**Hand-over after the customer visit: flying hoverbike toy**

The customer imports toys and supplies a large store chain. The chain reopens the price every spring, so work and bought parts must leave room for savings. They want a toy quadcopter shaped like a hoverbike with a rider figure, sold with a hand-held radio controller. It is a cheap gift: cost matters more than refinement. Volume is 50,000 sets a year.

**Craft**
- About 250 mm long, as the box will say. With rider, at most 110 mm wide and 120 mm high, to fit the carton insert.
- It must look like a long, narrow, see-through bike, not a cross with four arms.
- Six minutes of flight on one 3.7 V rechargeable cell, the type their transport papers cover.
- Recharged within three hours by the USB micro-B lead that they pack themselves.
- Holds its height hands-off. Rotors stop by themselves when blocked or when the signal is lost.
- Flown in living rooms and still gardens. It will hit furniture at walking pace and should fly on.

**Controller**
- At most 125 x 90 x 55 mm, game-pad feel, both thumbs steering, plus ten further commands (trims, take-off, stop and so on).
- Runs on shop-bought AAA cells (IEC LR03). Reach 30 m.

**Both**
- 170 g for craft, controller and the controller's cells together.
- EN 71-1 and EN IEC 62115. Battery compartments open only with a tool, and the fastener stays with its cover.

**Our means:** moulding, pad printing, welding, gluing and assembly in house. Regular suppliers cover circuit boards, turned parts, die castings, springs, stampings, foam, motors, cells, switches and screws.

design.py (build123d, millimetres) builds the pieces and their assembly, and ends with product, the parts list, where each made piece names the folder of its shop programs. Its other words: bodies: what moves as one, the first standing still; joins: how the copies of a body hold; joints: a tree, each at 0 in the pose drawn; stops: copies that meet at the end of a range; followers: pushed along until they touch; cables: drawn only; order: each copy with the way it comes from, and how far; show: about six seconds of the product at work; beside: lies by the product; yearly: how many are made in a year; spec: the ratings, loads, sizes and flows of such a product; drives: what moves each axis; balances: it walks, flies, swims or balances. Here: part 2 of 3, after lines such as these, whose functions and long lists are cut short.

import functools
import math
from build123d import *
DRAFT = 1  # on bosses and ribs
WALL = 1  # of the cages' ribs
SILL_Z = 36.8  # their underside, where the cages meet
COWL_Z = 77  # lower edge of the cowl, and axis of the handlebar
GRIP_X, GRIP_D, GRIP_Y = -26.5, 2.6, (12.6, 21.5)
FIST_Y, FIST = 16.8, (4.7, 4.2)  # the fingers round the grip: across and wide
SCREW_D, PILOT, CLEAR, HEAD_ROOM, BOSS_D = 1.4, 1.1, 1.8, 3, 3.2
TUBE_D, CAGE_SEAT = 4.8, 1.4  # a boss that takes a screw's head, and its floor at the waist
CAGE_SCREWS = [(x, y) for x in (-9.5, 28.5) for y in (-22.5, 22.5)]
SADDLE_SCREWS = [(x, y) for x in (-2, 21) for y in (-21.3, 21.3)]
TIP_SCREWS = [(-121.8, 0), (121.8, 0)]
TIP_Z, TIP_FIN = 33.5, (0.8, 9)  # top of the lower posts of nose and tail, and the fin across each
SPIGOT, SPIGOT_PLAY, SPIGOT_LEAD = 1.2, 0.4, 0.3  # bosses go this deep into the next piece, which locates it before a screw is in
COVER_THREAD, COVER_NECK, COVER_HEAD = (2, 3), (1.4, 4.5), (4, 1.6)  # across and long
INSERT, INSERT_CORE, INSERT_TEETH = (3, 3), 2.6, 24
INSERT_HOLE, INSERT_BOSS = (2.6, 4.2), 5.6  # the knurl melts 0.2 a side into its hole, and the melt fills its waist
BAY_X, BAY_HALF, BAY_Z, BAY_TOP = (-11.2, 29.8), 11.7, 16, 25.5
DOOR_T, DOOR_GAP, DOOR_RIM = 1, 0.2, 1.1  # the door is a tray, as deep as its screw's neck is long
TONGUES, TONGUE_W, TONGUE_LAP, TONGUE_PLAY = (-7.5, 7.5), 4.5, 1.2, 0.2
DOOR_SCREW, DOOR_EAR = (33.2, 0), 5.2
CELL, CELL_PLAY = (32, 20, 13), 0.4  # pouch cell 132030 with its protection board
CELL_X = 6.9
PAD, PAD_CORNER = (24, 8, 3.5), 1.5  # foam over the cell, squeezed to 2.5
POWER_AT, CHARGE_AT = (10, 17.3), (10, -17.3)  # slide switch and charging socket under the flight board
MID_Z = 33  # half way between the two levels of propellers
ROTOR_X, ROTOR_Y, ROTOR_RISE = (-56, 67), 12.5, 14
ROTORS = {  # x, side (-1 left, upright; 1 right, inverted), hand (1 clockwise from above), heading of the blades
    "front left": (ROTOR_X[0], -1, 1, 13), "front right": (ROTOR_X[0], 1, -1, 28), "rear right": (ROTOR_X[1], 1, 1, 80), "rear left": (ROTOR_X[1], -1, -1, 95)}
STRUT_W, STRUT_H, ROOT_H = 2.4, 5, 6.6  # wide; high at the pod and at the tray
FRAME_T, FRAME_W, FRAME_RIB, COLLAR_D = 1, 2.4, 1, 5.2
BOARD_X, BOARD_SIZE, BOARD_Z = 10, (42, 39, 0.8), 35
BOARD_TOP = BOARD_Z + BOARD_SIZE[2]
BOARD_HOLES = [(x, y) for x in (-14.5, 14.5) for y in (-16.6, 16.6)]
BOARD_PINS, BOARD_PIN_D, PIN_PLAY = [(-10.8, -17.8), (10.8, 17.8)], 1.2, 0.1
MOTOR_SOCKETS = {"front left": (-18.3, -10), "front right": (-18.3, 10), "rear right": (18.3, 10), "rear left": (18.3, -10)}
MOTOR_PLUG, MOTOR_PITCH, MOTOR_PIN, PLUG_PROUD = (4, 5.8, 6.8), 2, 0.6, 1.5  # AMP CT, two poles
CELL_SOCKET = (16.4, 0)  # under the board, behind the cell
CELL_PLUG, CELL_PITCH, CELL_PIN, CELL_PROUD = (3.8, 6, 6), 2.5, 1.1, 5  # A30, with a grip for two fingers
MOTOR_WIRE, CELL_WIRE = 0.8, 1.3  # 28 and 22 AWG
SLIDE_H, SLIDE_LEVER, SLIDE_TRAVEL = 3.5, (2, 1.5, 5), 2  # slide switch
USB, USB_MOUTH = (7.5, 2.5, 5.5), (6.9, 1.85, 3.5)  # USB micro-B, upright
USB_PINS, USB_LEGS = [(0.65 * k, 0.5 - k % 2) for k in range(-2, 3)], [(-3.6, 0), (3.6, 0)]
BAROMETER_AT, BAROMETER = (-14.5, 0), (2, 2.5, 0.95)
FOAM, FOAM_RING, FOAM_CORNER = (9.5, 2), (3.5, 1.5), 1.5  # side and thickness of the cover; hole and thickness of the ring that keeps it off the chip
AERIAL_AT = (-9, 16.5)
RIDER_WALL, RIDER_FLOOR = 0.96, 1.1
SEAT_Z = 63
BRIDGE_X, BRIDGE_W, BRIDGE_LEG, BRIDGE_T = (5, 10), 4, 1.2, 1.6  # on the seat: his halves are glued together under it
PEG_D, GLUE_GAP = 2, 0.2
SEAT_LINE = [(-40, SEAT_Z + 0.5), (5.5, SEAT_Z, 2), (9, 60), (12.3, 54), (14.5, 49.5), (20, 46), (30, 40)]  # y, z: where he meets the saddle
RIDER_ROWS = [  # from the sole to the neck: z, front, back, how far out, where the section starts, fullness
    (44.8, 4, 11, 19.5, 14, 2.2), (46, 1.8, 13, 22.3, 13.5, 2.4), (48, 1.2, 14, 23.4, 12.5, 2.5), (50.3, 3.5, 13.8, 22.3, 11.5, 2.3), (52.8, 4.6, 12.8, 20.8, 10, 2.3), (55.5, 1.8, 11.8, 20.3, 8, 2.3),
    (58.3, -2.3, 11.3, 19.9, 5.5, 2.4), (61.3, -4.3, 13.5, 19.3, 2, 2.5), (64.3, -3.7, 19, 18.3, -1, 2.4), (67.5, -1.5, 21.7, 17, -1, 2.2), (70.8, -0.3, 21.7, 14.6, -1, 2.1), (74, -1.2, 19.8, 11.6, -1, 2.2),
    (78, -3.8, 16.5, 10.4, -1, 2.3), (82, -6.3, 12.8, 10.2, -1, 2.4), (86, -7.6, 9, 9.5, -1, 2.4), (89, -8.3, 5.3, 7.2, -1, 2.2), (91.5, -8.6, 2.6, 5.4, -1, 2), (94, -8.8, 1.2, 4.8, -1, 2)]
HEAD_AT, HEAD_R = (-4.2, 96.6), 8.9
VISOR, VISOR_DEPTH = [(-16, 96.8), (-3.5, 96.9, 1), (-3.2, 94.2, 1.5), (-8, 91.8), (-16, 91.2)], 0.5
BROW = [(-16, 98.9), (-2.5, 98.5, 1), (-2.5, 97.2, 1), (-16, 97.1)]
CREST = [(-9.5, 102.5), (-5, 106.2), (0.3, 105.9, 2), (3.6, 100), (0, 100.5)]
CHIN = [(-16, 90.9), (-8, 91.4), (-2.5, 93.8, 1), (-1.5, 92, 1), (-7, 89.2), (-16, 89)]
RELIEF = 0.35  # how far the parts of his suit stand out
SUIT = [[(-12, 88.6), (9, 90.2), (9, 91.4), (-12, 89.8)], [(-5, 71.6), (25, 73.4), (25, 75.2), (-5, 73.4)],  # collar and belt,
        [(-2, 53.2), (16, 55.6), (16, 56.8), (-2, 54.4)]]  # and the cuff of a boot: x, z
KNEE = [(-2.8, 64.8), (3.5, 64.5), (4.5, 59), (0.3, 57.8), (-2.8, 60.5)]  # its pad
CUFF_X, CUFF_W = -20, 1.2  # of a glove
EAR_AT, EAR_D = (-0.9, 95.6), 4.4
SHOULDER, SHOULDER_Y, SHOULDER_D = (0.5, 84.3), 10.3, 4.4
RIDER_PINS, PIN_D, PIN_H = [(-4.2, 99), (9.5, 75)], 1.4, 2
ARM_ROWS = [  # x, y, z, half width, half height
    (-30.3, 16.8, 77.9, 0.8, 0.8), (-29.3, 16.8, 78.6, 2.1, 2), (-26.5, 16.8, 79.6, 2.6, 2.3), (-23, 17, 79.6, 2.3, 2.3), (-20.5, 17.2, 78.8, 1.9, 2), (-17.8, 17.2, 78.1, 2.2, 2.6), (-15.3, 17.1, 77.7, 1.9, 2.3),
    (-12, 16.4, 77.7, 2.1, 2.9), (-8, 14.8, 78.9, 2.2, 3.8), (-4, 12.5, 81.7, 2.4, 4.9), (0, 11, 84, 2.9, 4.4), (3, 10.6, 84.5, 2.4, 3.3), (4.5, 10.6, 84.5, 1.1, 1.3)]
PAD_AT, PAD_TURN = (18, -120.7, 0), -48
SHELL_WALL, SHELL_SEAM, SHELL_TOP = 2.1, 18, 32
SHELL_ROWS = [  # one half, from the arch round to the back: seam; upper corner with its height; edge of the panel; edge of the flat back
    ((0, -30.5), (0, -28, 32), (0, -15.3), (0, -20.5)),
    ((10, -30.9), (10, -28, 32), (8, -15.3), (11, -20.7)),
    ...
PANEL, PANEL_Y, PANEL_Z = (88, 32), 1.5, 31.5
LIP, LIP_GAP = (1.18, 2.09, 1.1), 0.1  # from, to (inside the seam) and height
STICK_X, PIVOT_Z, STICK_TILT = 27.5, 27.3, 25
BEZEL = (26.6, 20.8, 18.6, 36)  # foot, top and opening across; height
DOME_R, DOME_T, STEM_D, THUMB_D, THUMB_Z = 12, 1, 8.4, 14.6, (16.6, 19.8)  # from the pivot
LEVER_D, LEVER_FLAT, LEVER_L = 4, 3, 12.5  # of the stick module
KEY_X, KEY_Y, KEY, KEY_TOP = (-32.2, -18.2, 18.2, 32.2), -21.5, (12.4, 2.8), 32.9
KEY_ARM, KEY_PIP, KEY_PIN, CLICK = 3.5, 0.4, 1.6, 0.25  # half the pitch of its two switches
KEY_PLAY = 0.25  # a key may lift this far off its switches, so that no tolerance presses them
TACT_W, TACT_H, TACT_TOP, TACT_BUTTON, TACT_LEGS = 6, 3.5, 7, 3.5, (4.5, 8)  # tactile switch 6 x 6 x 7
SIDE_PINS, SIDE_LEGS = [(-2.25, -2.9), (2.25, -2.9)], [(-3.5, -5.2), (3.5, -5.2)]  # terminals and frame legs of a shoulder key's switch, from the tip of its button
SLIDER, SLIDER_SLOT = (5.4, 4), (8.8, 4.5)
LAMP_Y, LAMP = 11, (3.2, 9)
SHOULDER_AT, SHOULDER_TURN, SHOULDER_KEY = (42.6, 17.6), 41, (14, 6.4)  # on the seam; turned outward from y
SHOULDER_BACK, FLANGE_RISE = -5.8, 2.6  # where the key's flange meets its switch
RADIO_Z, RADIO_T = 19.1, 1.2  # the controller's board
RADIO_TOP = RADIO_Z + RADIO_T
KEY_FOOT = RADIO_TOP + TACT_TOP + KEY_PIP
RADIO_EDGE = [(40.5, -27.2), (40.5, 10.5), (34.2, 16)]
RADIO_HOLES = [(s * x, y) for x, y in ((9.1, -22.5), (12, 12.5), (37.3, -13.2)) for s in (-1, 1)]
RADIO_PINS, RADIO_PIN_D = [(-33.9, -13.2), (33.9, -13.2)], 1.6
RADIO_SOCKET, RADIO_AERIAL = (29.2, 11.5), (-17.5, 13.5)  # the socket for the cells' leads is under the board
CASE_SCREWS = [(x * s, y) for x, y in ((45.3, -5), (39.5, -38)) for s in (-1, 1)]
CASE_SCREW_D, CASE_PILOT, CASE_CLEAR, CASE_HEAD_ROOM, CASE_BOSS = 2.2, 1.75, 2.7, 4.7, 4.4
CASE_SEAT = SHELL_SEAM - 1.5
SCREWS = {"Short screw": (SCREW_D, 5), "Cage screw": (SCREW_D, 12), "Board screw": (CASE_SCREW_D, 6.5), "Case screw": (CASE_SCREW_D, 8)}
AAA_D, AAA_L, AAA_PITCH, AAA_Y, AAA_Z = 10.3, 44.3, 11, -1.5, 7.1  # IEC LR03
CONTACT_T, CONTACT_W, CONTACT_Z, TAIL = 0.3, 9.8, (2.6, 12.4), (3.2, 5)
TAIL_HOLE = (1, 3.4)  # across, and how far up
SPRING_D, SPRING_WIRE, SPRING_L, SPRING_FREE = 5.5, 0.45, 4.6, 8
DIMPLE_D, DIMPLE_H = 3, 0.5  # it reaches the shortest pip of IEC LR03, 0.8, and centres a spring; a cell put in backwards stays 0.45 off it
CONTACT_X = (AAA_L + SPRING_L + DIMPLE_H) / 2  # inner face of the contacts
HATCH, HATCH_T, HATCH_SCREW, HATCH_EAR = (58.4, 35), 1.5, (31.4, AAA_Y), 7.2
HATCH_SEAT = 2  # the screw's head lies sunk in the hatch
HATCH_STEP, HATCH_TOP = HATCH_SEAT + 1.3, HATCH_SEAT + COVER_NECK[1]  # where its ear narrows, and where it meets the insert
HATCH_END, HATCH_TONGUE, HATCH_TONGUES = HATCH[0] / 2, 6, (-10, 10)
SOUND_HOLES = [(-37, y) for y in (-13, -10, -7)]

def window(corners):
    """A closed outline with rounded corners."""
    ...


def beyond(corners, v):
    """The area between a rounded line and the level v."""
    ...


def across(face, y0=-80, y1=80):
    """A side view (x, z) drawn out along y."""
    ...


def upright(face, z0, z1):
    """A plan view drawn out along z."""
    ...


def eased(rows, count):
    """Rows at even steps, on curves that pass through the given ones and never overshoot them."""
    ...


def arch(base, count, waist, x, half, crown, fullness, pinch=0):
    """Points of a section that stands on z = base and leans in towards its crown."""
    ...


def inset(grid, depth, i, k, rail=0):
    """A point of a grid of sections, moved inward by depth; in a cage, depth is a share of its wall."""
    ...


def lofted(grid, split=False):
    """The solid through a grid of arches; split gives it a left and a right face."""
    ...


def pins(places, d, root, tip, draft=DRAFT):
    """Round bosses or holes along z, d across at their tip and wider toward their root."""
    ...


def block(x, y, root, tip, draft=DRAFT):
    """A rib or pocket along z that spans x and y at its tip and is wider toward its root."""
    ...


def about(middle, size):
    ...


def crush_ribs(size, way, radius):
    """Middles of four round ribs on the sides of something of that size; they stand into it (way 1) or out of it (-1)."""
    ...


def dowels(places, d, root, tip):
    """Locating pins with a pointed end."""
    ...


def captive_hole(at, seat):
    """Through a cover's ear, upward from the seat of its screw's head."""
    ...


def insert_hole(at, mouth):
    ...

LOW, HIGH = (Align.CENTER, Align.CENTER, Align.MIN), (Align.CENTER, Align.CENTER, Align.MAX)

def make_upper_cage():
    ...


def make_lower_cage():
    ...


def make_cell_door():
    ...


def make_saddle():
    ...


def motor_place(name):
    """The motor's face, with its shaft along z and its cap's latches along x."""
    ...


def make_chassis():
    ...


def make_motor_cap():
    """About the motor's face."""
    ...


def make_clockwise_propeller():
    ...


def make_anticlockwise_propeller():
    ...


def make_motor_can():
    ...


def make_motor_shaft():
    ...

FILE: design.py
# ---------------------------------------------------------------- rider
def rider_body(wall=0):
    """His right side, lofted from sole to neck; with wall, the room inside it."""
    rows = eased(RIDER_ROWS, 44)
    grid = [[p + Vector(0, (front + back) / 2, 0) for p in arch(level, 19, (0, 1), z, (back - front) / 2, out, fullness)] for z, front, back, out, level, fullness in rows]
    if wall:
        grid = [[inset(grid, wall, i, k) for k in range(19)] for i in range(len(rows))]
        grid = [[Vector(p.X, p.Y, row[4] - 0.5) if k in (0, 18) else p for k, p in enumerate(points)] for points, row in zip(grid, rows)][3:]
    return Plane((0, 0, 0), (0, 0, 1), (0, 1, 0)) * lofted(grid)


def helmet(radius):
    return Plane((HEAD_AT[0], 0, HEAD_AT[1]), (0, 0, -1), (0, 1, 0)) * Solid.make_sphere(radius)


def sideways(places, d, root, tip, draft=DRAFT):
    """Bosses or holes along y, at places (x, z)."""
    return [Plane.XZ * pin for pin in pins(places, d, -root, -tip, draft)]


def beside_rider():
    """The saddle's room, and the other half's."""
    seat = Solid.extrude(Plane.YZ.offset(-40) * beyond(SEAT_LINE, 20), (80, 0, 0))
    return seat.fuse(Solid.make_box(80, 40, 100, Plane((-40, -40, 20))))


@functools.cache
def rider_half():
    """His right half, hollow toward the middle and the saddle."""
    with BuildPart() as room:
        add(rider_body(RIDER_WALL))
        add(helmet(HEAD_R - RIDER_WALL - VISOR_DEPTH))
        add(sideways(RIDER_PINS, PIN_D + 2, 15, -3) + sideways([SHOULDER], PEG_D + 2, 15, SHOULDER_Y - 3.6), mode=Mode.SUBTRACT)
        add(Plane.XZ * block((-10, 25), (SEAT_Z - 0.4, SEAT_Z + RIDER_FLOOR), -20, 3, 0.6), mode=Mode.SUBTRACT)  # the floor that lies on the seat
        add(Plane.XZ * block((-10, 25), (40, RIDER_ROWS[2][0] - 0.5), -25, -12), mode=Mode.SUBTRACT)  # sole
        add(Plane.XZ * block((-10, RIDER_ROWS[3][1] + 0.2), (40, RIDER_ROWS[4][0]), -25, -10), mode=Mode.SUBTRACT)  # toe cap
    suit = rider_body(-RELIEF)
    with BuildPart() as half:
        add(rider_body())
        for outline in [*(Face(Wire.make_polygon(band)) for band in SUIT), window(KNEE)]:
            add(across(outline, -3, 30).intersect(suit))
        add(helmet(HEAD_R))
        add(across(window(VISOR), -3, 12).cut(helmet(HEAD_R - VISOR_DEPTH)), mode=Mode.SUBTRACT)
        for guard in (BROW, CHIN):
            add(across(window(guard), -3, 12).intersect(helmet(HEAD_R + 0.5)))
        add(across(window(CREST), -1, 1.2))
        add(sideways([EAR_AT], EAR_D, 3, HEAD_R - 0.15, 8) + sideways([SHOULDER], SHOULDER_D, 4, SHOULDER_Y, 4))
        add(beside_rider(), mode=Mode.SUBTRACT)
        add(room.part, mode=Mode.SUBTRACT)
        add(sideways([SHOULDER], PEG_D + GLUE_GAP, 12, SHOULDER_Y - 2.6, 0), mode=Mode.SUBTRACT)
        for x, way in zip(BRIDGE_X, (-1, 1)):  # notches for the bridge's legs
            add(block((x - way * 0.15, x + way * (BRIDGE_LEG + 0.2)), about(0, BRIDGE_W + 0.5), SEAT_Z - 1, SEAT_Z + 2, 0), mode=Mode.SUBTRACT)
    return half.part


def make_rider_right():
    with BuildPart() as half:
        add(rider_half())
        add(sideways(RIDER_PINS, PIN_D + GLUE_GAP, -1, PIN_H + 0.6, 0), mode=Mode.SUBTRACT)
    return half.part


def make_rider_left():
    with BuildPart() as half:
        add(rider_half().mirror(Plane.XZ))
        add(sideways(RIDER_PINS, PIN_D, -1, PIN_H, 0))
    return half.part


def make_right_arm():
    with BuildPart() as arm:
        for x, y, z, wide, high in eased(ARM_ROWS, 30):
            with BuildSketch(Plane((x, y, z), (0, 1, 0), (1, 0, 0))):
                Ellipse(wide, high)
        loft()
        _, y, z, wide, high = min(ARM_ROWS, key=lambda row: abs(row[0] - CUFF_X))
        with BuildSketch(Plane((CUFF_X, y, z), (0, 1, 0), (1, 0, 0))):  # the glove's cuff
            Ellipse(wide + 2 * RELIEF, high + 2.5 * RELIEF)
        extrude(amount=CUFF_W / 2, both=True)
        with Locations((0, SHOULDER_Y, SHOULDER[1])):
            Box(20, 10, 20, align=(Align.CENTER, Align.MAX, Align.CENTER), mode=Mode.SUBTRACT)  # flat against the shoulder
        add(sideways([SHOULDER], PEG_D, SHOULDER_Y + 1, SHOULDER_Y - 2.3, 0))
        add([pin for y in about(FIST_Y, FIST[1]) for pin in sideways([(GRIP_X, COWL_Z)], FIST[0], FIST_Y, y, 5)])
        add(sideways([(GRIP_X, COWL_Z)], GRIP_D + 0.3, 10, 25, 0), mode=Mode.SUBTRACT)  # the fist closes round the grip
    return arm.part


def make_left_arm():
    with BuildPart() as arm:
        add(make_right_arm().mirror(Plane.XZ))
    return arm.part


# ---------------------------------------------------------------- the craft's electrics
def poles(pitch):
    """Of a socket and its plug, about their middle: plus, then minus. The key is toward +x."""
    return [(0, -pitch / 2), (0, pitch / 2)]


def switch_pins(x, y):
    return [(x + k * 2.5, y) for k in (-1, 0, 1)]


def placed(place, points):
    return [tuple((place * Pos(*p)).position)[:2] for p in points]


def motor_socket_place(name):
    """On the flight board, turned so that plus is its inner pin."""
    x, y = MOTOR_SOCKETS[name]
    return Location((x, y, BOARD_SIZE[2]), (0, 0, 0 if y > 0 else 180))


def cell_socket_place():
    """Under the flight board, with plus to the front."""
    return Location(Plane(CELL_SOCKET, (0, 1, 0), (0, 0, -1)))


def charge_socket_place():
    """Under the flight board."""
    return Location((CHARGE_AT[0] - BOARD_X, CHARGE_AT[1], 0), (180, 0, 0))


def make_flight_board():
    """Bare, about its middle."""
    holes = [(BOARD_HOLES, CLEAR), (BOARD_PINS, BOARD_PIN_D + PIN_PLAY), (switch_pins(POWER_AT[0] - BOARD_X, POWER_AT[1]), 0.9), ([AERIAL_AT], 0.6),
             (placed(cell_socket_place(), poles(CELL_PITCH)), CELL_PIN + 0.2), (placed(charge_socket_place(), USB_PINS), 0.45), (placed(charge_socket_place(), USB_LEGS), 1.3)]
    holes += [(placed(motor_socket_place(name), poles(MOTOR_PITCH)), MOTOR_PIN + 0.2) for name in ROTORS]
    with BuildPart() as board:
        with BuildSketch():
            RectangleRounded(*BOARD_SIZE[:2], 1.5)
            for places, d in holes:
                with Locations(*places):
                    Circle(d / 2, mode=Mode.SUBTRACT)
        extrude(amount=BOARD_SIZE[2])
    return board.part


def socket(size, pitch, pin, tail):
    """Two poles, on z = 0, with a slot for its plug's key."""
    with BuildPart() as header:
        Box(*size, align=LOW)
        with Locations((0, 0, 1.2)):
            Box(size[0] - 0.9, size[1] - 0.9, size[2], align=LOW, mode=Mode.SUBTRACT)
        with Locations((size[0] / 2, 0, 2)):
            Box(1.4, 1.1, size[2], align=LOW, mode=Mode.SUBTRACT)
        add(pins(poles(pitch), pin, -tail, 0.5, 0))
    return header.part


def plug(size, pitch, wire, proud):
    """Its plug, pushed home."""
    with BuildPart() as body:
        with Locations((0, 0, 1.2)):
            Box(size[0] - 0.87, size[1] - 0.87, size[2] - 1.2 + proud, align=LOW)
        with Locations((size[0] / 2 - 0.4, 0, 2.2)):
            Box(0.7, 1, size[2] - 2.2, align=LOW)  # key
        with Locations(*[(0, 0, size[2] + proud - 1.5 * k) for k in range(int(proud / 1.5))]):
            Box(size[0] - 0.3, size[1] - 0.2, 0.6, align=HIGH)  # grip
        add(pins(poles(pitch), wire + 0.1, size[2] + proud + 1, size[2] + proud - 0.5, 0), mode=Mode.SUBTRACT)
    return body.part


def make_motor_socket():
    return socket(MOTOR_PLUG, MOTOR_PITCH, MOTOR_PIN, 2.2)


def make_motor_plug():
    return plug(MOTOR_PLUG, MOTOR_PITCH, MOTOR_WIRE, PLUG_PROUD)


def make_cell_socket():
    return socket(CELL_PLUG, CELL_PITCH, CELL_PIN, 1.8)


def make_cell_plug():
    return plug(CELL_PLUG, CELL_PITCH, CELL_WIRE, CELL_PROUD)


def make_charge_socket():
    """USB micro-B, on z = 0."""
    with BuildPart() as shell:
        Box(*USB, align=LOW)
        with BuildSketch(Plane.XY.offset(USB[2])):
            Rectangle(*USB_MOUTH[:2])
            with Locations((0, 0.3)):
                Rectangle(5, 0.6, mode=Mode.SUBTRACT)  # the tongue with the contacts
        extrude(amount=-USB_MOUTH[2], mode=Mode.SUBTRACT)
        add(pins(USB_PINS, 0.25, -1.5, 0.5, 0) + pins(USB_LEGS, 1, -1.5, 0.5, 0))
    return shell.part


def make_flight_cell():
    with BuildPart() as cell:
        Box(*CELL, align=LOW)
        fillet(cell.edges().filter_by(Axis.X), 2.2)  # the folded sides of the foil
        chamfer(cell.faces().filter_by(Axis.X).edges(), 0.5)
    return cell.part


def make_cell_pad():
    with BuildPart() as pad:
        with BuildSketch():
            RectangleRounded(*PAD[:2], PAD_CORNER)
        extrude(amount=PAD[2])
    return pad.part


def make_barometer():
    with BuildPart() as chip:
        Box(*BAROMETER, align=LOW)
        with Locations((0.5, 0.5, BAROMETER[2])):
            Hole(0.15, 0.3)  # its port
    return chip.part


def make_barometer_foam():
    with BuildPart() as foam:
        with BuildSketch():
            RectangleRounded(FOAM[0], FOAM[0], FOAM_CORNER)
        extrude(amount=FOAM[1])
    return foam.part


def make_barometer_ring():
    with BuildPart() as ring:
        with BuildSketch():
            RectangleRounded(FOAM[0], FOAM[0], FOAM_CORNER)
            Circle(FOAM_RING[0] / 2, mode=Mode.SUBTRACT)
        extrude(amount=FOAM_RING[1])
    return ring.part


def make_slide_switch():
    """SS-12D00, 8.5 x 3.7."""
    with BuildPart() as body:
        Box(8.1, 3.3, SLIDE_H, align=LOW)
        with Locations((0, 0, SLIDE_H)):
            Box(8.5, 3.7, SLIDE_H - 0.8, align=HIGH)  # steel frame
            Box(SLIDE_LEVER[0] + SLIDE_TRAVEL, SLIDE_LEVER[1] + 0.1, 2, mode=Mode.SUBTRACT)
        with Locations(*[(x, y, -1.2) for x, y in switch_pins(0, 0)]):
            Box(0.6, 0.4, 4)
    return body.part


def make_slide_lever():
    """At the -x end of its travel: off."""
    with BuildPart() as lever:
        with Locations((-SLIDE_TRAVEL / 2, 0, SLIDE_H - 0.95)):
            Box(*SLIDE_LEVER[:2], SLIDE_LEVER[2] + 0.95, align=LOW)
    return lever.part


def tapping_screw(d, length):
    """Pan head with a cross recess, about the face under its head."""
    head, high = round(1.9 * d, 1), 0.83 * d
    with BuildPart() as screw:
        with BuildSketch(Plane.XZ):
            Polygon((0, -length), (0.1 * d, -length), (d / 2, 0.8 * d - length), (d / 2, 0), (head / 2, 0), (head / 2, 0.58 * high), (0.34 * head, high), (0, high), align=None)
        revolve(axis=Axis.Z)
        with Locations((0, 0, high)):
            with PolarLocations(0, 2, angular_range=180):
                Box(0.55 * head, 0.12 * head, high, mode=Mode.SUBTRACT)
    return screw.part


def make_short_screw():
    return tapping_screw(*SCREWS["Short screw"])


def make_door_screw():
    """Captive M2 with a pan head and a neck, about the face under its head."""
    (d, thread), (neck, free), (head, high) = COVER_THREAD, COVER_NECK, COVER_HEAD
    end = -free - thread
    with BuildPart() as screw:
        with BuildSketch(Plane.XZ):
            Polygon((0, end), (d / 2 - 0.25, end), (d / 2, end + 0.25), (d / 2, -free), (neck / 2, -free), (neck / 2, 0), (head / 2, 0), (head / 2, 0.45 * high), (0.3 * head, high), (0, high), align=None)
        revolve(axis=Axis.Z)
        with Locations((0, 0, high)):
            with PolarLocations(0, 2, angular_range=180):
                Box(0.55 * head, 0.12 * head, 1.2 * high, mode=Mode.SUBTRACT)
    return screw.part


def make_door_insert():
    """Brass with two knurled rings, set in hot."""
    turns = [k * math.pi / INSERT_TEETH for k in range(2 * INSERT_TEETH)]
    with BuildPart() as insert:
        Cylinder(INSERT_CORE / 2 - 0.1, INSERT[1], align=HIGH)
        with BuildSketch(Plane.XY, Plane.XY.offset(-0.55 * INSERT[1])):
            Polygon(*[(d / 2 * math.cos(t), d / 2 * math.sin(t)) for t, d in zip(turns, [INSERT[0], INSERT_CORE] * INSERT_TEETH)], align=None)
        extrude(amount=-0.35 * INSERT[1])
        Hole(COVER_THREAD[0] / 2)
    return insert.part


def make_cage_screw():
    return tapping_screw(*SCREWS["Cage screw"])


def make_case_screw():
    return tapping_screw(*SCREWS["Case screw"])


def make_board_screw():
    return tapping_screw(*SCREWS["Board screw"])


# ---------------------------------------------------------------- controller
def ring(half):
    """The points of one half, and their mirror images."""
    return half + [Vector(-p.X, p.Y, p.Z) for p in reversed(half[1:-1])]


def closed(points):
    return Wire([Edge.make_spline(points, periodic=True, parameters=list(range(len(points) + 1)))])


def seam_outline(inward=0):
    points = ring([Vector(*row[0]) for row in SHELL_ROWS])
    ways = [(points[(k + 1) % len(points)] - points[k - 1]).normalized() for k in range(len(points))]
    return Face(closed([p + Vector(-w.Y, w.X) * inward for p, w in zip(points, ways)]))


@functools.cache
def shell_body(up, wall=0):
    """The upper (1) or lower (-1) half of the case, lofted from the seam to its flat; with wall, the room inside it."""
    curves = []
    for seam, corner, panel, back in SHELL_ROWS:
        seam = Vector(*seam, SHELL_SEAM)
        if up > 0:
            corner, flat = Vector(*corner), Vector(*panel, SHELL_TOP)
        else:
            flat = Vector(*back, 0)
            corner = flat + (Vector(seam.X, seam.Y, 0) - flat) * 0.55 + Vector(0, 0, 0.8)
        rise = Vector(seam.X + 0.16 * (corner.X - seam.X), seam.Y + 0.16 * (corner.Y - seam.Y), seam.Z + 0.55 * (corner.Z - seam.Z))
        lead = flat + Vector(0.45 * (corner.X - flat.X), 0.45 * (corner.Y - flat.Y), 0.1 * (corner.Z - flat.Z))
        curves.append(Edge.make_bezier(seam, rise, corner, lead, flat, weights=[1, 1, 1.6, 1, 1]))
    steps = [0, 0.1, 0.2, 0.3, 0.4, 0.5, 0.6, 0.7, 0.8, 0.9, 1]
    grid = [ring([Vector(curve.geom_adaptor().Value(t)) for curve in curves]) for t in steps]
    if wall:
        last = len(grid) - 1
        normal = lambda i, k: (grid[min(i + 1, last)][k] - grid[max(i - 1, 0)][k]).cross(grid[i][(k + 1) % len(grid[i])] - grid[i][k - 1]).normalized()
        room = [[p + normal(i, k) * (wall * up) for k, p in enumerate(row)] for i, row in enumerate(grid)]
        room[0] = [Vector(p.X, p.Y, SHELL_SEAM - 0.6 * up) for p in room[0]]
        room[-1] = [Vector(p.X, p.Y, q.Z - wall * up) for p, q in zip(room[-1], grid[-1])]
        grid = room
    return Solid.make_loft([closed(row) for row in grid])


def shoulder_place(side):
    """On the seam at a back corner, with y pointing out of the case."""
    return Location((side * SHOULDER_AT[0], SHOULDER_AT[1], 0), (0, 0, -side * SHOULDER_TURN))


def bezel(x):
    with BuildPart() as cone:
        with BuildSketch(Plane.XZ):
            Polygon((0, PANEL_Z - 0.5), (BEZEL[0] / 2, PANEL_Z - 0.5), (BEZEL[0] / 2, PANEL_Z + 0.4), (BEZEL[1] / 2, BEZEL[3]), (0, BEZEL[3]), align=None)
        revolve(axis=Axis.Z)
        fillet(cone.edges().group_by(Axis.Z)[-1], 0.7)
    return Pos(x, 0) * cone.part


def key_bearings():
    """A block on each side of each rocker, with a notch for its pin."""
    return [block(about(x, 4.2), (KEY_Y + s * (KEY[1] / 2 + 0.3), KEY_Y + s * (KEY[1] / 2 + 1.7)), SHELL_TOP, KEY_FOOT, 0.5) for x in KEY_X for s in (-1, 1)]


def shoulder_notches():
    return [shoulder_place(side) * block(about(0, SHOULDER_KEY[0] + KEY_PLAY), (-5, 3), SHELL_SEAM - 1, SHELL_SEAM + SHOULDER_KEY[1] + 0.35, 1) for side in (-1, 1)]


def make_upper_shell():
    guides = [shoulder_place(side) * block((s * (SHOULDER_KEY[0] / 2 - 0.5), s * (SHOULDER_KEY[0] / 2 + 1.5)), (-4.45, 1), SHELL_TOP, RADIO_TOP + 0.4, 0.5) for side in (-1, 1) for s in (-1, 1)]
    inside = pins(RADIO_HOLES, CASE_BOSS, SHELL_TOP, RADIO_TOP) + pins(CASE_SCREWS, CASE_BOSS, SHELL_TOP, SHELL_SEAM - 1) + key_bearings() + guides
    inside += [block((x - math.copysign(1, x), x + math.copysign(2, x)), about(y, RADIO_PIN_D), SHELL_TOP, RADIO_TOP, 0.5) for x, y in RADIO_PINS]  # ribs from two posts, for the board's pins
    with BuildPart() as shell:
        add(shell_body(1))
        with BuildSketch(Plane.XY.offset(PANEL_Z)):  # sunken panel
            with Locations((0, PANEL_Y)):
                SlotOverall(*PANEL)
        extrude(amount=2, mode=Mode.SUBTRACT)
        add([bezel(x) for x in (-STICK_X, STICK_X)])
        add(shell_body(1, SHELL_WALL).cut(*inside), mode=Mode.SUBTRACT)
        add(dowels(RADIO_PINS, RADIO_PIN_D - PIN_PLAY, RADIO_TOP + 0.5, RADIO_Z - 0.6))
        add(upright(seam_outline(LIP[0] - LIP_GAP), SHELL_SEAM - 1, SHELL_SEAM + LIP[2] + 0.2).cut(*pins(CASE_SCREWS, CASE_BOSS + 0.6, SHELL_TOP, 0, 0)), mode=Mode.SUBTRACT)  # rebate for the lip
        with BuildPart(mode=Mode.PRIVATE) as holes:
            with Locations((-STICK_X, 0, PIVOT_Z), (STICK_X, 0, PIVOT_Z)):
                Sphere(DOME_R + 0.4)
                Cylinder(BEZEL[2] / 2, 12, align=LOW)
            with BuildSketch(Plane.XY.offset(KEY_FOOT + 0.8)):
                with Locations(*[(x, KEY_Y) for x in KEY_X]):
                    RectangleRounded(KEY[0] + 0.7, KEY[1] + 0.4, 0.9)
                with Locations((0, KEY_Y)):
                    SlotOverall(*SLIDER_SLOT)
                with Locations((0, LAMP_Y)):
                    SlotOverall(LAMP[1], LAMP[0], rotation=90)
            extrude(amount=6)
            for x in KEY_X:  # notches for the rockers' pins
                with BuildSketch(Plane.XZ.offset(-KEY_Y)):
                    with Locations((x, KEY_FOOT + KEY_PIN + KEY_PLAY - 2)):
                        SlotOverall(4, KEY_PIN + 0.2, rotation=90)
                extrude(amount=KEY[1] / 2 + 2, both=True)
            add(shoulder_notches())
            add(pins(RADIO_HOLES, CASE_PILOT - 0.1, RADIO_Z, SHELL_TOP - 2.6, 0.6) + pins(CASE_SCREWS, CASE_PILOT - 0.1, SHELL_SEAM - 1, SHELL_TOP - 4.5, 0.6))
        add(holes.part, mode=Mode.SUBTRACT)
    return shell.part


def contact_places():
    """End, middle in y and width of the two bridges and the two terminals."""
    return [(1, AAA_Y - AAA_PITCH / 2, CONTACT_W + AAA_PITCH), (-1, AAA_Y + AAA_PITCH / 2, CONTACT_W + AAA_PITCH), (1, AAA_Y + AAA_PITCH, CONTACT_W), (-1, AAA_Y - AAA_PITCH, CONTACT_W)]

def make_lower_shell():
    half, roof, back = 1.5 * AAA_PITCH - 0.1, CONTACT_Z[1], CONTACT_X + CONTACT_T
    inside = [block(about(0, 2 * back + 2.8), about(AAA_Y, 2 * half + 2.8), 0, roof + 1.4), block(about(0, HATCH[0] + 2.6), about(AAA_Y, HATCH[1] + 2.6), 0, HATCH_T + 1.4, 0),
              *pins([HATCH_SCREW], HATCH_EAR + 3.2, 0, HATCH_STEP + 1.7), *pins([HATCH_SCREW], DOOR_EAR + 3.2, 0, HATCH_TOP + 1.4),
              *pins([HATCH_SCREW], INSERT_BOSS, 0, HATCH_TOP + INSERT_HOLE[1] + 1.2), *pins(CASE_SCREWS, CASE_HEAD_ROOM + 2.4, 0, SHELL_SEAM + 1),
              *(shoulder_place(side) * block(about(s * (SHOULDER_KEY[0] / 2 - 1), 1.1), (-4.6, 1), 0, SHELL_SEAM + 1, 0.6) for side in (-1, 1) for s in (-1, 1))]  # ribs under the shoulder keys
    with BuildPart() as shell:
        add(shell_body(-1))
        add(shell_body(-1, SHELL_WALL).cut(*inside), mode=Mode.SUBTRACT)
        add(upright(seam_outline(LIP[0]) - seam_outline(LIP[1]), SHELL_SEAM, SHELL_SEAM + LIP[2]))  # lip
        with BuildPart(mode=Mode.PRIVATE) as holes:
            with BuildSketch(Plane.XY.offset(-1)):
                with Locations((0, AAA_Y)):
                    RectangleRounded(HATCH[0] + 0.4, HATCH[1] + 0.4, 1.7)
            extrude(amount=HATCH_T + 1)
            add(pins([HATCH_SCREW], HATCH_EAR + 0.5, -1, HATCH_STEP + 0.3) + pins([HATCH_SCREW], DOOR_EAR + 0.5, -1, HATCH_TOP) + insert_hole(HATCH_SCREW, HATCH_TOP))
            add(block(about(0, 2 * CONTACT_X - 2), about(AAA_Y, 2 * half), 0, roof, 0.5))  # the cells' room
            for end, y, width in contact_places():
                add(block((end * (CONTACT_X - 2), end * (CONTACT_X + 0.1)), about(y, width - 1.6), 0, roof, 0.5))
                add(block((end * (CONTACT_X + 0.05), end * back), about(y, width - 0.15), 0, roof, 0.5))  # slot for the contact
                if width == CONTACT_W:
                    add(block((end * (back - 1), end * back), about(y, TAIL[0] + 0.6), roof - 0.5, roof + 2, 0))  # for its tail
            add([block((-HATCH_END - 2, -HATCH_END + 2.7), about(AAA_Y + y, HATCH_TONGUE + 0.6), HATCH_T + 2, HATCH_T, 0) for y in HATCH_TONGUES])
            add(pins(CASE_SCREWS, CASE_HEAD_ROOM, -1, CASE_SEAT, 0.5) + pins(CASE_SCREWS, CASE_CLEAR, SHELL_SEAM - 2, SHELL_SEAM + 1, 0))
            add(pins(SOUND_HOLES, 1.4, -1, 4, 0))
            add([shoulder_place(side) * block(about(0, SHOULDER_KEY[0] + 4), (-6, 3), SHELL_SEAM, SHELL_SEAM + 2, 0) for side in (-1, 1)])  # the lip stops at the shoulder keys
        add(holes.part, mode=Mode.SUBTRACT)
    return shell.part


def make_hatch():
    low, high = HATCH_T + TONGUE_PLAY, HATCH_T + TONGUE_PLAY + 1.1
    with BuildPart() as hatch:
        with BuildSketch():
            with Locations((0, AAA_Y)):
                RectangleRounded(HATCH[0], HATCH[1], 1.5)
        extrude(amount=HATCH_T)
        add(pins([HATCH_SCREW], HATCH_EAR, 0, HATCH_STEP) + pins([HATCH_SCREW], DOOR_EAR, HATCH_SEAT, HATCH_TOP))
        for y in HATCH_TONGUES:
            with BuildSketch(Plane.XZ.offset(-AAA_Y - y)):
                Polygon((-HATCH_END, 1), (-HATCH_END + 1.1, 1), (-HATCH_END + 1.1, high), (-HATCH_END - 1.6, high), (-HATCH_END - 1.6, low), (-HATCH_END, low), align=None)
            extrude(amount=HATCH_TONGUE / 2, both=True)
        add(pins([HATCH_SCREW], CASE_HEAD_ROOM, -1, HATCH_SEAT) + captive_hole(HATCH_SCREW, HATCH_SEAT), mode=Mode.SUBTRACT)
    return hatch.part


def make_stick_cap():
    """About the stick's pivot."""
    edge, inner = math.radians(75), DOME_R - DOME_T
    hub = LEVER_D / 2 + 1.3
    with BuildPart() as cap:
        with BuildSketch(Plane.XZ):
            with BuildLine():
                skirt, neck = (DOME_R * math.sin(edge), DOME_R * math.cos(edge)), (STEM_D / 2, math.sqrt(DOME_R ** 2 - STEM_D ** 2 / 4))
                lining = (math.sqrt(inner ** 2 - skirt[1] ** 2), skirt[1]), (hub, math.sqrt(inner ** 2 - hub ** 2))
                RadiusArc(skirt, neck, -DOME_R)
                Polyline(neck, (STEM_D / 2, THUMB_Z[0] - 1), (THUMB_D / 2, THUMB_Z[0]), (THUMB_D / 2 - 0.05, THUMB_Z[1] - 1))
                RadiusArc((THUMB_D / 2 - 0.05, THUMB_Z[1] - 1), (THUMB_D / 2 - 1, THUMB_Z[1] - 0.1), -1)
                Polyline((THUMB_D / 2 - 1, THUMB_Z[1] - 0.1), (0, THUMB_Z[1]), (0, LEVER_L - 5.5), (hub - 0.05, LEVER_L - 5.5), lining[1])
                RadiusArc(lining[1], lining[0], inner)
                Line(lining[0], skirt)
            make_face()
        revolve(axis=Axis.Z)
        with BuildSketch(Plane.XY.offset(LEVER_L)):  # socket with two flats and crush ribs
            Circle(LEVER_D / 2 + 0.02)
            Rectangle(LEVER_D + 1, LEVER_FLAT + 0.04, mode=Mode.INTERSECT)
            with Locations(*crush_ribs((LEVER_D, LEVER_FLAT), 1, 0.5)):
                Circle(0.5, mode=Mode.SUBTRACT)
        extrude(amount=-6, mode=Mode.SUBTRACT)
        add(pins([(0, 0)], LEVER_FLAT - 0.6, LEVER_L - 0.5, THUMB_Z[1] - 2), mode=Mode.SUBTRACT)  # cored out
    return cap.part


def stick_pins():
    """Frame legs, and the three pins of each potentiometer."""
    return [(x, y) for x in (-5.5, 5.5) for y in (-5, 5)], [(8, 2.5 * k) for k in (-1, 0, 1)], [(2.5 * k, -8) for k in (-1, 0, 1)]


def make_stick_module():
    """On z = 0, with a potentiometer toward +x and one toward -y."""
    pivot, slant = PIVOT_Z - RADIO_TOP, math.radians(STICK_TILT)
    with BuildPart() as module:
        Box(13, 13, pivot + 2.5, align=LOW)
        with Locations((7.8, 0, 0), Location((0, -7.8, 0), (0, 0, 90))):
            Box(2.8, 9.2, pivot + 2, align=LOW)
        add(pins([p for group in stick_pins() for p in group], 0.7, -3, 0.5, 0))
        with Locations((0, 0, pivot)):
            Sphere(3.05, mode=Mode.SUBTRACT)
        for z in (0, 3):  # the gate that ends the lever's travel
            with BuildSketch(Plane.XY.offset(pivot + z)):
                Rectangle(*[size / math.cos(slant) + 2 * z * math.tan(slant) for size in (LEVER_D, LEVER_D)])
        loft(mode=Mode.SUBTRACT)
    return module.part


def make_stick_lever():
    """About its pivot."""
    with BuildPart() as lever:
        Sphere(3)
        Cylinder(LEVER_D / 2, LEVER_L, align=LOW)
        with Locations(*[(0, s * (LEVER_FLAT / 2 + 1), LEVER_L) for s in (-1, 1)]):
            Box(LEVER_D, 2, 6.5, align=HIGH, mode=Mode.SUBTRACT)
        chamfer(lever.edges().group_by(Axis.Z)[-1], 0.3)
    return lever.part


def make_rocker_key():
    """About the middle of its foot."""
    high = KEY_TOP - KEY_FOOT
    with BuildPart() as key:
        with BuildSketch():
            RectangleRounded(*KEY, 0.8)
        extrude(amount=KEY_PIN / 2)
        extrude(key.faces().sort_by(Axis.Z)[-1], amount=high - KEY_PIN / 2, taper=DRAFT)
        fillet(key.edges().group_by(Axis.Z)[-1], 0.4)
        with BuildSketch(Plane.XZ):  # pins
            with Locations((0, KEY_PIN / 2)):
                Circle(KEY_PIN / 2 - 0.02)
        extrude(amount=KEY[1] / 2 + 1.5, both=True)
        with Locations(*[(s * KEY_ARM, 0, 1 - KEY_PIP) for s in (-1, 1)]):  # pips on the buttons
            Sphere(1, rotation=(90, 0, 0))
        with Locations((0, 0, high + 39.6)):
            Cylinder(40, KEY[1] + 1, rotation=(90, 0, 0), mode=Mode.SUBTRACT)  # dished, so that the thumb finds its ends
    return key.part


def make_tact_switch():
    """6 x 6 x 7, surface mounted, with its terminals toward +x and -x."""
    side, toe = TACT_W / 2, TACT_LEGS[1] / 2 + 0.5
    leg = [(side - 0.3, 1), (side - 0.3, 1.3), (side + 0.7, 1.3), (side + 0.7, 0.3), (toe, 0.3), (toe, 0), (side + 0.4, 0), (side + 0.4, 1)]
    with BuildPart() as body:
        Box(TACT_W, TACT_W, TACT_H - 0.4, align=LOW)
        with Locations((0, 0, TACT_H)):
            Box(TACT_W - 0.3, TACT_W - 0.3, 0.4, align=HIGH)  # the steel cover
            with GridLocations(0.76 * TACT_W, 0.76 * TACT_W, 2, 2):
                Cylinder(0.07 * TACT_W, 0.2, align=LOW)  # the pegs that rivet it on
            Cylinder(TACT_BUTTON / 2 + 0.1, 2.6, mode=Mode.SUBTRACT)
        for y in about(0, TACT_LEGS[0]):
            with BuildSketch(Plane.XZ.offset(y)):
                with BuildLine():
                    Polyline(*leg, close=True)
                make_face()
                mirror(about=Plane.YZ)
            extrude(amount=0.35, both=True)
    return body.part


def make_tact_button():
    with BuildPart() as button:
        with Locations((0, 0, TACT_H - 0.8)):
            Cylinder(TACT_BUTTON / 2, TACT_TOP - TACT_H + 0.8, align=LOW)
        chamfer(button.edges().group_by(Axis.Z)[-1], 0.15)
    return button.part


def make_shoulder_key():
    """About its place on the seam."""
    width, high = SHOULDER_KEY
    low = SHELL_SEAM + 0.05
    with BuildPart() as key:
        with BuildSketch(Plane.XY.offset(low)):
            with BuildLine():
                Polyline((-width / 2, -0.3), (-width / 2, -4.2), (width / 2, -4.2), (width / 2, -0.3))
                ThreePointArc((width / 2, -0.3), (0, 0.9), (-width / 2, -0.3))
            make_face()
        extrude(amount=high, taper=DRAFT)
        fillet(key.edges().group_by(Axis.Z)[-1].sort_by(Axis.Y)[-1], 1.5)
        add(block(about(0, width + 2.6), (SHOULDER_BACK + 0.07, -4.75), low + FLANGE_RISE, low + high, 0.6))  # flange
        add(block(about(0, width - 0.6), (SHOULDER_BACK + 0.5, -3.6), low + FLANGE_RISE, low + high - 0.4, 0.6))
        add(block(about(0, width - 3), (-3, -1.3), low - 1, low + high - 1.3), mode=Mode.SUBTRACT)  # cored out
    return key.part


def make_side_switch():
    """6 x 3.5 in a steel frame whose legs take the finger's force; pushed from +y, about the tip of its button."""
    with BuildPart() as body:
        with Locations((0, -3.25, 0)):
            Box(6.1, 3.5, 3.7, align=LOW)
        with Locations((0, -3.8, 0.3)):
            Box(7.3, 3.8, 3.6, align=LOW)  # frame
        add(pins(SIDE_PINS, 0.7, -3, 0.5, 0) + pins(SIDE_LEGS, 1, -3, 0.5, 0))
        with Locations((0, -1.5, 2)):
            Box(3.1, 2 * (0.8 + CLICK), 1.5, mode=Mode.SUBTRACT)
    return body.part


def make_side_button():
    with BuildPart() as button:
        with Locations((0, -1.15, 2)):
            Box(3, 2.3, 1.4)
    return button.part


def make_slider():
    """About the top of the switch's lever."""
    top = KEY_TOP - RADIO_TOP - SLIDE_H - SLIDE_LEVER[2]
    with BuildPart() as slider:
        with BuildSketch():
            SlotOverall(*SLIDER)
        extrude(amount=top, taper=DRAFT)
        fillet(slider.edges().group_by(Axis.Z)[-1], 0.8)
        with BuildSketch():  # flange that covers the slot
            RectangleRounded(SLIDER_SLOT[0] + SLIDE_TRAVEL, SLIDER_SLOT[1] + 0.6, 0.8)
        extrude(amount=-1)
        with BuildSketch():
            Rectangle(SLIDE_LEVER[0] + 2.2, SLIDE_LEVER[1] + 2.2)
        extrude(amount=-2.8, taper=DRAFT)
        with BuildSketch():  # socket with crush ribs
            Rectangle(SLIDE_LEVER[0] + 0.04, SLIDE_LEVER[1] + 0.04)
            with Locations(*crush_ribs(SLIDE_LEVER[:2], 1, 0.4)):
                Circle(0.4, mode=Mode.SUBTRACT)
        extrude(amount=-3, mode=Mode.SUBTRACT)
    return slider.part


def make_light_guide():
    """About the underside of the panel."""
    with BuildPart() as guide:
        with BuildSketch():
            SlotOverall(LAMP[1] + 0.02, LAMP[0] + 0.02, rotation=90)
        extrude(amount=PANEL_Z - SHELL_TOP + SHELL_WALL - 0.3)
        chamfer(guide.edges().group_by(Axis.Z)[-1], 0.2)
        add(pins(crush_ribs(LAMP, -1, 0.5), 1, 0, 0.9, 0))
        with BuildSketch():
            SlotOverall(LAMP[1] + 1.6, LAMP[0] + 1.6, rotation=90)
        extrude(amount=-1.1)
        add(pins([(0, 0)], 2.4, -1, RADIO_TOP + 1.6 - SHELL_TOP + SHELL_WALL))  # down to the LED
    return guide.part


def radio_outline():
    return [(-x, y) for x, y in reversed(RADIO_EDGE)] + RADIO_EDGE


def stick_place(side):
    return Location((side * STICK_X, 0, RADIO_TOP), (0, 0, 0 if side < 0 else -90))


def side_switch_place(side):
    return shoulder_place(side) * Pos(0, SHOULDER_BACK, RADIO_TOP)


def radio_socket_place():
    return Location((*RADIO_SOCKET, RADIO_Z), (0, 180, 0))


def make_radio_board():
    """Bare, with its underside on z = 0."""
    legs = [at for side in (-1, 1) for group in stick_pins() for at in placed(stick_place(side), group)]
    terminals, frames = ([at for side in (-1, 1) for at in placed(side_switch_place(side), group)] for group in (SIDE_PINS, SIDE_LEGS))
    with BuildPart() as board:
        with BuildSketch():
            Polygon(*radio_outline(), align=None)
            for places, d in ((RADIO_HOLES, CASE_CLEAR), (legs + terminals, 1), (frames, 1.3), (switch_pins(0, KEY_Y), 0.9), ([RADIO_AERIAL], 1),
                              (RADIO_PINS, RADIO_PIN_D), (placed(radio_socket_place(), poles(MOTOR_PITCH)), MOTOR_PIN + 0.2)):
                with Locations(*places):
                    Circle(d / 2, mode=Mode.SUBTRACT)
        extrude(amount=RADIO_T, dir=(0, 0, 1))
    return board.part


def contact_outline(width, tail=False):
    """Flat, about the middle of the edge that goes in first; a barb on each side bites into the slot."""
    high, w = CONTACT_Z[1] - CONTACT_Z[0], width / 2
    side = [(w - 0.2, -high), (w - 0.2, -3.5), (w, -3.3), (w - 0.2, -2), (w - 0.2, -0.4), (w - 0.6, 0)]
    if tail:
        side += [(TAIL[0] / 2, 0), (TAIL[0] / 2, TAIL[1])]
    return side + [(-x, y) for x, y in reversed(side)]


def dimple_places(cells):
    """On a contact for one cell or two, where their axes meet it."""
    return [((k - (cells - 1) / 2) * AAA_PITCH, AAA_Z - CONTACT_Z[1]) for k in range(cells)]


def dimples(cells, face):
    """Pressed out of one face of a contact, toward the cells."""
    return pins(dimple_places(cells), DIMPLE_D, face, face - DIMPLE_H, 45)


def make_bridge_contact():
    with BuildPart() as contact:
        with BuildSketch():
            Polygon(*contact_outline(CONTACT_W + AAA_PITCH), align=None)
        extrude(amount=CONTACT_T)
        add(dimples(2, 0))
        add(dimples(2, CONTACT_T), mode=Mode.SUBTRACT)
    return contact.part


def make_terminal_contact():
    with BuildPart() as contact:
        with BuildSketch():
            Polygon(*contact_outline(CONTACT_W, True), align=None)
            with Locations((0, TAIL_HOLE[1])):
                Circle(TAIL_HOLE[0] / 2, mode=Mode.SUBTRACT)  # for the lead
        extrude(amount=CONTACT_T)
        add(dimples(1, 0))
        add(dimples(1, CONTACT_T), mode=Mode.SUBTRACT)
    return contact.part


def make_cell_spring():
    with BuildPart() as spring:
        with BuildSketch():
            Circle(SPRING_D / 2)
            Circle(SPRING_D / 2 - SPRING_WIRE, mode=Mode.SUBTRACT)
        extrude(amount=SPRING_L)
    return spring.part


def make_aaa_cell():
    with BuildPart() as cell:
        Cylinder(AAA_D / 2, AAA_L - 1.2, align=LOW)
        chamfer(cell.edges().filter_by(GeomType.CIRCLE), 0.4)
        Cylinder(1.85, AAA_L, align=LOW)
    return cell.part


# ---------------------------------------------------------------- assembly
def from_below(x, y, z):
    return Location((x, y, z), (180, 0, 0))


def propeller_place(name):
    x, side, _, heading = ROTORS[name]
    return Location((x, side * ROTOR_Y, MID_Z - side * ROTOR_RISE), (0, 0, heading))


def rotors(hand):
    """Those that turn one way, seen from above."""
    return [name for name in ROTORS if ROTORS[name][2] == hand]


def motors(hand):
    """Those that turn one way, seen on the shaft."""
    return [name for name in ROTORS if -ROTORS[name][1] * ROTORS[name][2] == hand]


def contact_place(end, y):
    return ON_FLOOR * Location(Plane((end * CONTACT_X, y, CONTACT_Z[1]), (0, end, 0), (end, 0, 0)))


def cell_place(row, along):
    """In a row of the controller's bay, so far from the contact at the cell's minus end."""
    way = 1 if row else -1
    return ON_FLOOR * Location(Plane((way * (along - CONTACT_X), AAA_Y + row * AAA_PITCH, AAA_Z), z_dir=(way, 0, 0)))


ON_FLOOR, ON_BOARD = Location(PAD_AT, (0, 0, PAD_TURN)), Location((BOARD_X, 0, BOARD_Z))
SIDES, CELL_ROWS = (-1, 1), (-1, 0, 1)
CELL_SOCKET_PLACE, RADIO_SOCKET_PLACE = ON_BOARD * cell_socket_place(), ON_FLOOR * radio_socket_place()
BAROMETER_PLACE = Location((BOARD_X + BAROMETER_AT[0], BAROMETER_AT[1], BOARD_TOP))
SWITCH_PLACES = [from_below(*POWER_AT, BOARD_Z), ON_FLOOR * Pos(0, KEY_Y, RADIO_TOP)]
TACT_PLACES = [ON_FLOOR * Location((x + s * KEY_ARM, KEY_Y, RADIO_TOP), (0, 0, 90)) for x in KEY_X for s in SIDES]
SIDE_SWITCH_PLACES = [ON_FLOOR * side_switch_place(s) for s in SIDES]
PIVOTS = [ON_FLOOR * Pos(s * STICK_X, 0, PIVOT_Z) for s in SIDES]
SHORT_SCREW_PLACES = [*(from_below(x, y, SILL_Z) for x, y in SADDLE_SCREWS), *(Pos(BOARD_X + x, y, BOARD_TOP) for x, y in BOARD_HOLES), *(from_below(x, y, TIP_Z - SPIGOT - WALL) for x, y in TIP_SCREWS)]
COVER_SCREW_PLACES = [from_below(*DOOR_SCREW, BAY_Z), ON_FLOOR * from_below(*HATCH_SCREW, HATCH_SEAT)]

if __name__ == "__main__":
    can, shaft, motor_cap = make_motor_can(), make_motor_shaft(), make_motor_cap()
    clockwise, anticlockwise = make_clockwise_propeller(), make_anticlockwise_propeller()
    motor_socket, motor_plug = make_motor_socket(), make_motor_plug()
    slide_switch, slide_lever, slider = make_slide_switch(), make_slide_lever(), make_slider()
    door_screw, door_insert = make_door_screw(), make_door_insert()
    short_screw, cage_screw, case_screw, board_screw = make_short_screw(), make_cage_screw(), make_case_screw(), make_board_screw()
    stick_module, stick_lever, stick_cap = make_stick_module(), make_stick_lever(), make_stick_cap()
    rocker_key, tact_switch, tact_button = make_rocker_key(), make_tact_switch(), make_tact_button()
    shoulder_key, side_switch, side_button = make_shoulder_key(), make_side_switch(), make_side_button()
    bridge_contact, terminal_contact, cell_spring, aaa_cell = make_bridge_contact(), make_terminal_contact(), make_cell_spring(), make_aaa_cell()
    assembly = Compound(children=[
        Location() * make_lower_cage(),  # Lower cage-1
        Location() * make_upper_cage(),  # Upper cage-1
        Location() * make_saddle(),  # Saddle-1
        Location() * make_chassis(),  # Chassis-1
        Location((0, 0, BAY_Z)) * make_cell_door(),  # Cell door-1
        Location() * make_rider_right(),  # Rider right-1
        Location() * make_rider_left(),  # Rider left-1
        Location() * make_right_arm(),  # Right arm-1
        Location() * make_left_arm(),  # Left arm-1
        *[motor_place(name) * can for name in motors(1)],  # Motor can
        *[motor_place(name) * shaft for name in motors(1)],  # Motor shaft
        *[motor_place(name) * can for name in motors(-1)],  # Reverse motor can
        *[motor_place(name) * shaft for name in motors(-1)],  # Reverse motor shaft
        *[motor_place(name) * motor_cap for name in ROTORS],  # Motor cap
        *[propeller_place(name) * clockwise for name in rotors(1)],  # Clockwise propeller
        *[propeller_place(name) * anticlockwise for name in rotors(-1)],  # Anticlockwise propeller
        ON_BOARD * make_flight_board(),  # Flight board-1
        *[ON_BOARD * motor_socket_place(name) * motor_socket for name in ROTORS],  # Motor socket
        *[ON_BOARD * motor_socket_place(name) * motor_plug for name in ROTORS],  # Motor plug
        ON_BOARD * charge_socket_place() * make_charge_socket(),  # Charge socket-1
        CELL_SOCKET_PLACE * make_cell_socket(),  # Cell socket-1
        CELL_SOCKET_PLACE * make_cell_plug(),  # Cell plug-1
        Location((CELL_X, 0, BAY_Z + DOOR_T)) * make_flight_cell(),  # Flight cell-1
        Location((CELL_X - 2, 0, MID_Z - FRAME_T / 2 - PAD[2])) * make_cell_pad(),  # Cell pad-1
        BAROMETER_PLACE * make_barometer(),  # Barometer-1
        BAROMETER_PLACE * make_barometer_ring(),  # Barometer ring-1
        BAROMETER_PLACE * Pos(0, 0, FOAM_RING[1]) * make_barometer_foam(),  # Barometer foam-1
        *[place * slide_switch for place in SWITCH_PLACES],  # Slide switch
        *[place * slide_lever for place in SWITCH_PLACES],  # Slide lever
        *[place * Pos(-SLIDE_TRAVEL / 2, 0, SLIDE_H + SLIDE_LEVER[2]) * slider for place in SWITCH_PLACES],  # Slider
        *[place * short_screw for place in SHORT_SCREW_PLACES],  # Short screw
        *[place * Pos(0, 0, -COVER_NECK[1]) * door_insert for place in COVER_SCREW_PLACES],  # Door insert
        *[place * door_screw for place in COVER_SCREW_PLACES],  # Door screw
        *[from_below(x, y, MID_Z - ROOT_H / 2 - CAGE_SEAT) * cage_screw for x, y in CAGE_SCREWS],  # Cage screw
        ON_FLOOR * make_lower_shell(),  # Lower shell-1
        ON_FLOOR * make_upper_shell(),  # Upper shell-1
        ON_FLOOR * make_hatch(),  # Hatch-1
        ON_FLOOR * Pos(0, 0, RADIO_Z) * make_radio_board(),  # Radio board-1
        *[ON_FLOOR * stick_place(side) * stick_module for side in SIDES],  # Stick module
        *[place * stick_lever for place in PIVOTS],  # Stick lever
        *[place * stick_cap for place in PIVOTS],  # Stick cap
        *[ON_FLOOR * Pos(x, KEY_Y, KEY_FOOT) * rocker_key for x in KEY_X],  # Rocker key
        *[place * tact_switch for place in TACT_PLACES],  # Tact switch
        *[place * tact_button for place in TACT_PLACES],  # Tact button
        *[ON_FLOOR * shoulder_place(side) * shoulder_key for side in SIDES],  # Shoulder key
        *[place * side_switch for place in SIDE_SWITCH_PLACES],  # Side switch
        *[place * side_button for place in SIDE_SWITCH_PLACES],  # Side button
        RADIO_SOCKET_PLACE * motor_socket,  # Battery socket-1
        RADIO_SOCKET_PLACE * motor_plug,  # Battery plug-1
        ON_FLOOR * Pos(0, LAMP_Y, SHELL_TOP - SHELL_WALL) * make_light_guide(),  # Light guide-1
        *[contact_place(end, y) * bridge_contact for end, y, _ in contact_places()[:2]],  # Bridge contact
        *[contact_place(end, y) * terminal_contact for end, y, _ in contact_places()[2:]],  # Terminal contact
        *[cell_place(row, 0) * cell_spring for row in CELL_ROWS],  # Cell spring
        *[cell_place(row, SPRING_L) * aaa_cell for row in CELL_ROWS],  # AAA cell
        *[ON_FLOOR * from_below(x, y, RADIO_Z) * board_screw for x, y in RADIO_HOLES],  # Board screw
        *[ON_FLOOR * from_below(x, y, CASE_SEAT) * case_screw for x, y in CASE_SCREWS],  # Case screw
    ])


# ---------------------------------------------------------------- product
def made(name, material, finish, **more):
    return {name: {"folder": name.lower().replace(" ", "_"), "material": material, "finish": finish, **more}}


def bought(title, material, finish, grams):
    """A unit as sold; grams gives the mass of each of its pieces."""
    return {name: {"bought": title, "material": material, "finish": finish, "grams": g} for name, g in grams.items()}


def copies(name, first, last=None):
    return [f"{name}-{k}" for k in (range(first, last + 1) if last else range(1, first + 1))]


def spot(place, *point):
    return [round(v, 3) for v in (place * Pos(*(point or (0, 0, 0)))).position]


def way(place, *direction):
    return [round(v, 4) for v in (place * Pos(*direction)).position - place.position]


def put(names, toward, travel):
    return {"put": names if isinstance(names, list) else [names], "from": list(toward), "travel": travel}


UP, DOWN = [0, 0, 1], [0, 0, -1]
GREY, SILVER, RED, BLACK = "#77797d plastic", "#94979d plastic", "#e01e2a plastic", "#232428 plastic"
PAD_Y = way(ON_FLOOR, 0, 1, 0)
PROPELLERS, MOTORS = {1: "Clockwise propeller", -1: "Anticlockwise propeller"}, {1: "Motor", -1: "Reverse motor"}
LEADS = {1: ("red", "blue"), -1: ("white", "black")}  # plus and minus of each kind of motor
PROPELLER_OF = {name: f"{PROPELLERS[hand]}-{k}" for hand in PROPELLERS for k, name in enumerate(rotors(hand), 1)}
MOTOR_OF = {name: [f"{MOTORS[hand]} {part}-{k}" for part in ("can", "shaft")] for hand in MOTORS for k, name in enumerate(motors(hand), 1)}
HANDS = ("left", "right")
ROCKER_TILT = round(math.degrees(CLICK / KEY_ARM), 1)
MOTOR_RPM = 46000  # without load; with its propeller 29,000
MOTOR_TITLES = {hand: f"coreless motor 8.5 x 20, shaft 1, 3.7 V, {MOTOR_RPM} rpm, {turn}, {' and '.join(LEADS[hand])} leads" for hand, turn in ((1, "clockwise"), (-1, "anticlockwise"))}

pieces = {
    **made("Lower cage", "PP", GREY), **made("Upper cage", "PP", GREY), **made("Saddle", "PP", SILVER), **made("Chassis", "PA6", GREY), **made("Cell door", "ABS", GREY), **made("Motor cap", "PA6", GREY),
    **made("Rider right", "ABS", RED), **made("Rider left", "ABS", RED), **made("Right arm", "ABS", RED), **made("Left arm", "ABS", RED),
    **{name: entry for propeller_name in PROPELLERS.values() for name, entry in made(propeller_name, "PP", RED).items()},
    **made("Flight board", "FR4", "green plastic"), **made("Cell pad", "foam", "black foam"), **made("Barometer foam", "foam", "black foam"), **made("Barometer ring", "foam", "black foam"),
    **made("Lower shell", "ABS", BLACK), **made("Upper shell", "ABS", BLACK), **made("Hatch", "ABS", BLACK), **made("Stick cap", "ABS", BLACK),
    **made("Rocker key", "ABS", BLACK), **made("Shoulder key", "ABS", BLACK), **made("Slider", "ABS", BLACK), **made("Light guide", "PC", "clear"),
    **made("Radio board", "FR4", "green plastic"), **made("Bridge contact", "steel DC01", "nickel"), **made("Terminal contact", "steel DC01", "nickel"), **made("Cell spring", "spring steel", "nickel"),
    **{name: entry for hand, title in MOTOR_TITLES.items() for name, entry in {
        **bought(title, "steel, nickel plated", "nickel", {MOTORS[hand] + " can": 5.47}), **bought(title, "stainless steel", "steel", {MOTORS[hand] + " shaft": 0.18})}.items()},
    **bought("lithium polymer pouch cell 132030, 3.7 V, 650 mAh, 25C, two leads, with a protection board that reads its own thermistor", "foil pouch, lithium polymer", "silver foil", {"Flight cell": 15.4}),
    **bought("keyed header, 2 pins at 2.0, 4 A, TE AMP CT 292161-2", "PA66, tinned brass", "white plastic", {"Motor socket": 0.12, "Battery socket": 0.12}),
    **bought("keyed plug, 2 pins at 2.0, 4 A, TE AMP CT 179228-2", "PA66, tinned bronze", "white plastic", {"Motor plug": 0.1, "Battery plug": 0.1}),
    **bought("polarised battery socket A30 for boards, two bullet contacts, 15 A", "PA66, gilded brass", "white plastic", {"Cell socket": 0.25}),
    **bought("polarised battery plug A30 for leads, two bullet contacts, 15 A", "PA66, gilded brass", "white plastic", {"Cell plug": 0.3}),
    **bought("USB micro-B socket, upright, through-hole, 5 V 1.8 A", "tinned steel, LCP", "steel", {"Charge socket": 0.25}),
    **bought("barometer chip BMP280, 3 V", "steel lid on laminate", "steel", {"Barometer": 0.01}),
    **bought("slide switch SPDT, 8.5 x 3.7, 2 mm travel, lever 5", "steel, phenolic", "steel", {"Slide switch": 0.24}),
    **bought("slide switch SPDT, 8.5 x 3.7, 2 mm travel, lever 5", "acetal", "black plastic", {"Slide lever": 0.04}),
    **bought("two-axis stick module 13 x 13, two potentiometers 10 k, spring return", "steel, acetal", "steel", {"Stick module": 3}),
    **bought("two-axis stick module 13 x 13, two potentiometers 10 k, spring return", "acetal", "white plastic", {"Stick lever": 0.3}),
    **bought("tactile switch 6 x 6 x 7, surface mount, 1.6 N", "PA66, steel", "black plastic", {"Tact switch": 0.25, "Tact button": 0.06}),
    **bought("tactile switch 6 x 3.5, right-angle, through-hole, with frame legs, 1.6 N", "PA66, steel", "black plastic", {"Side switch": 0.22, "Side button": 0.02}),
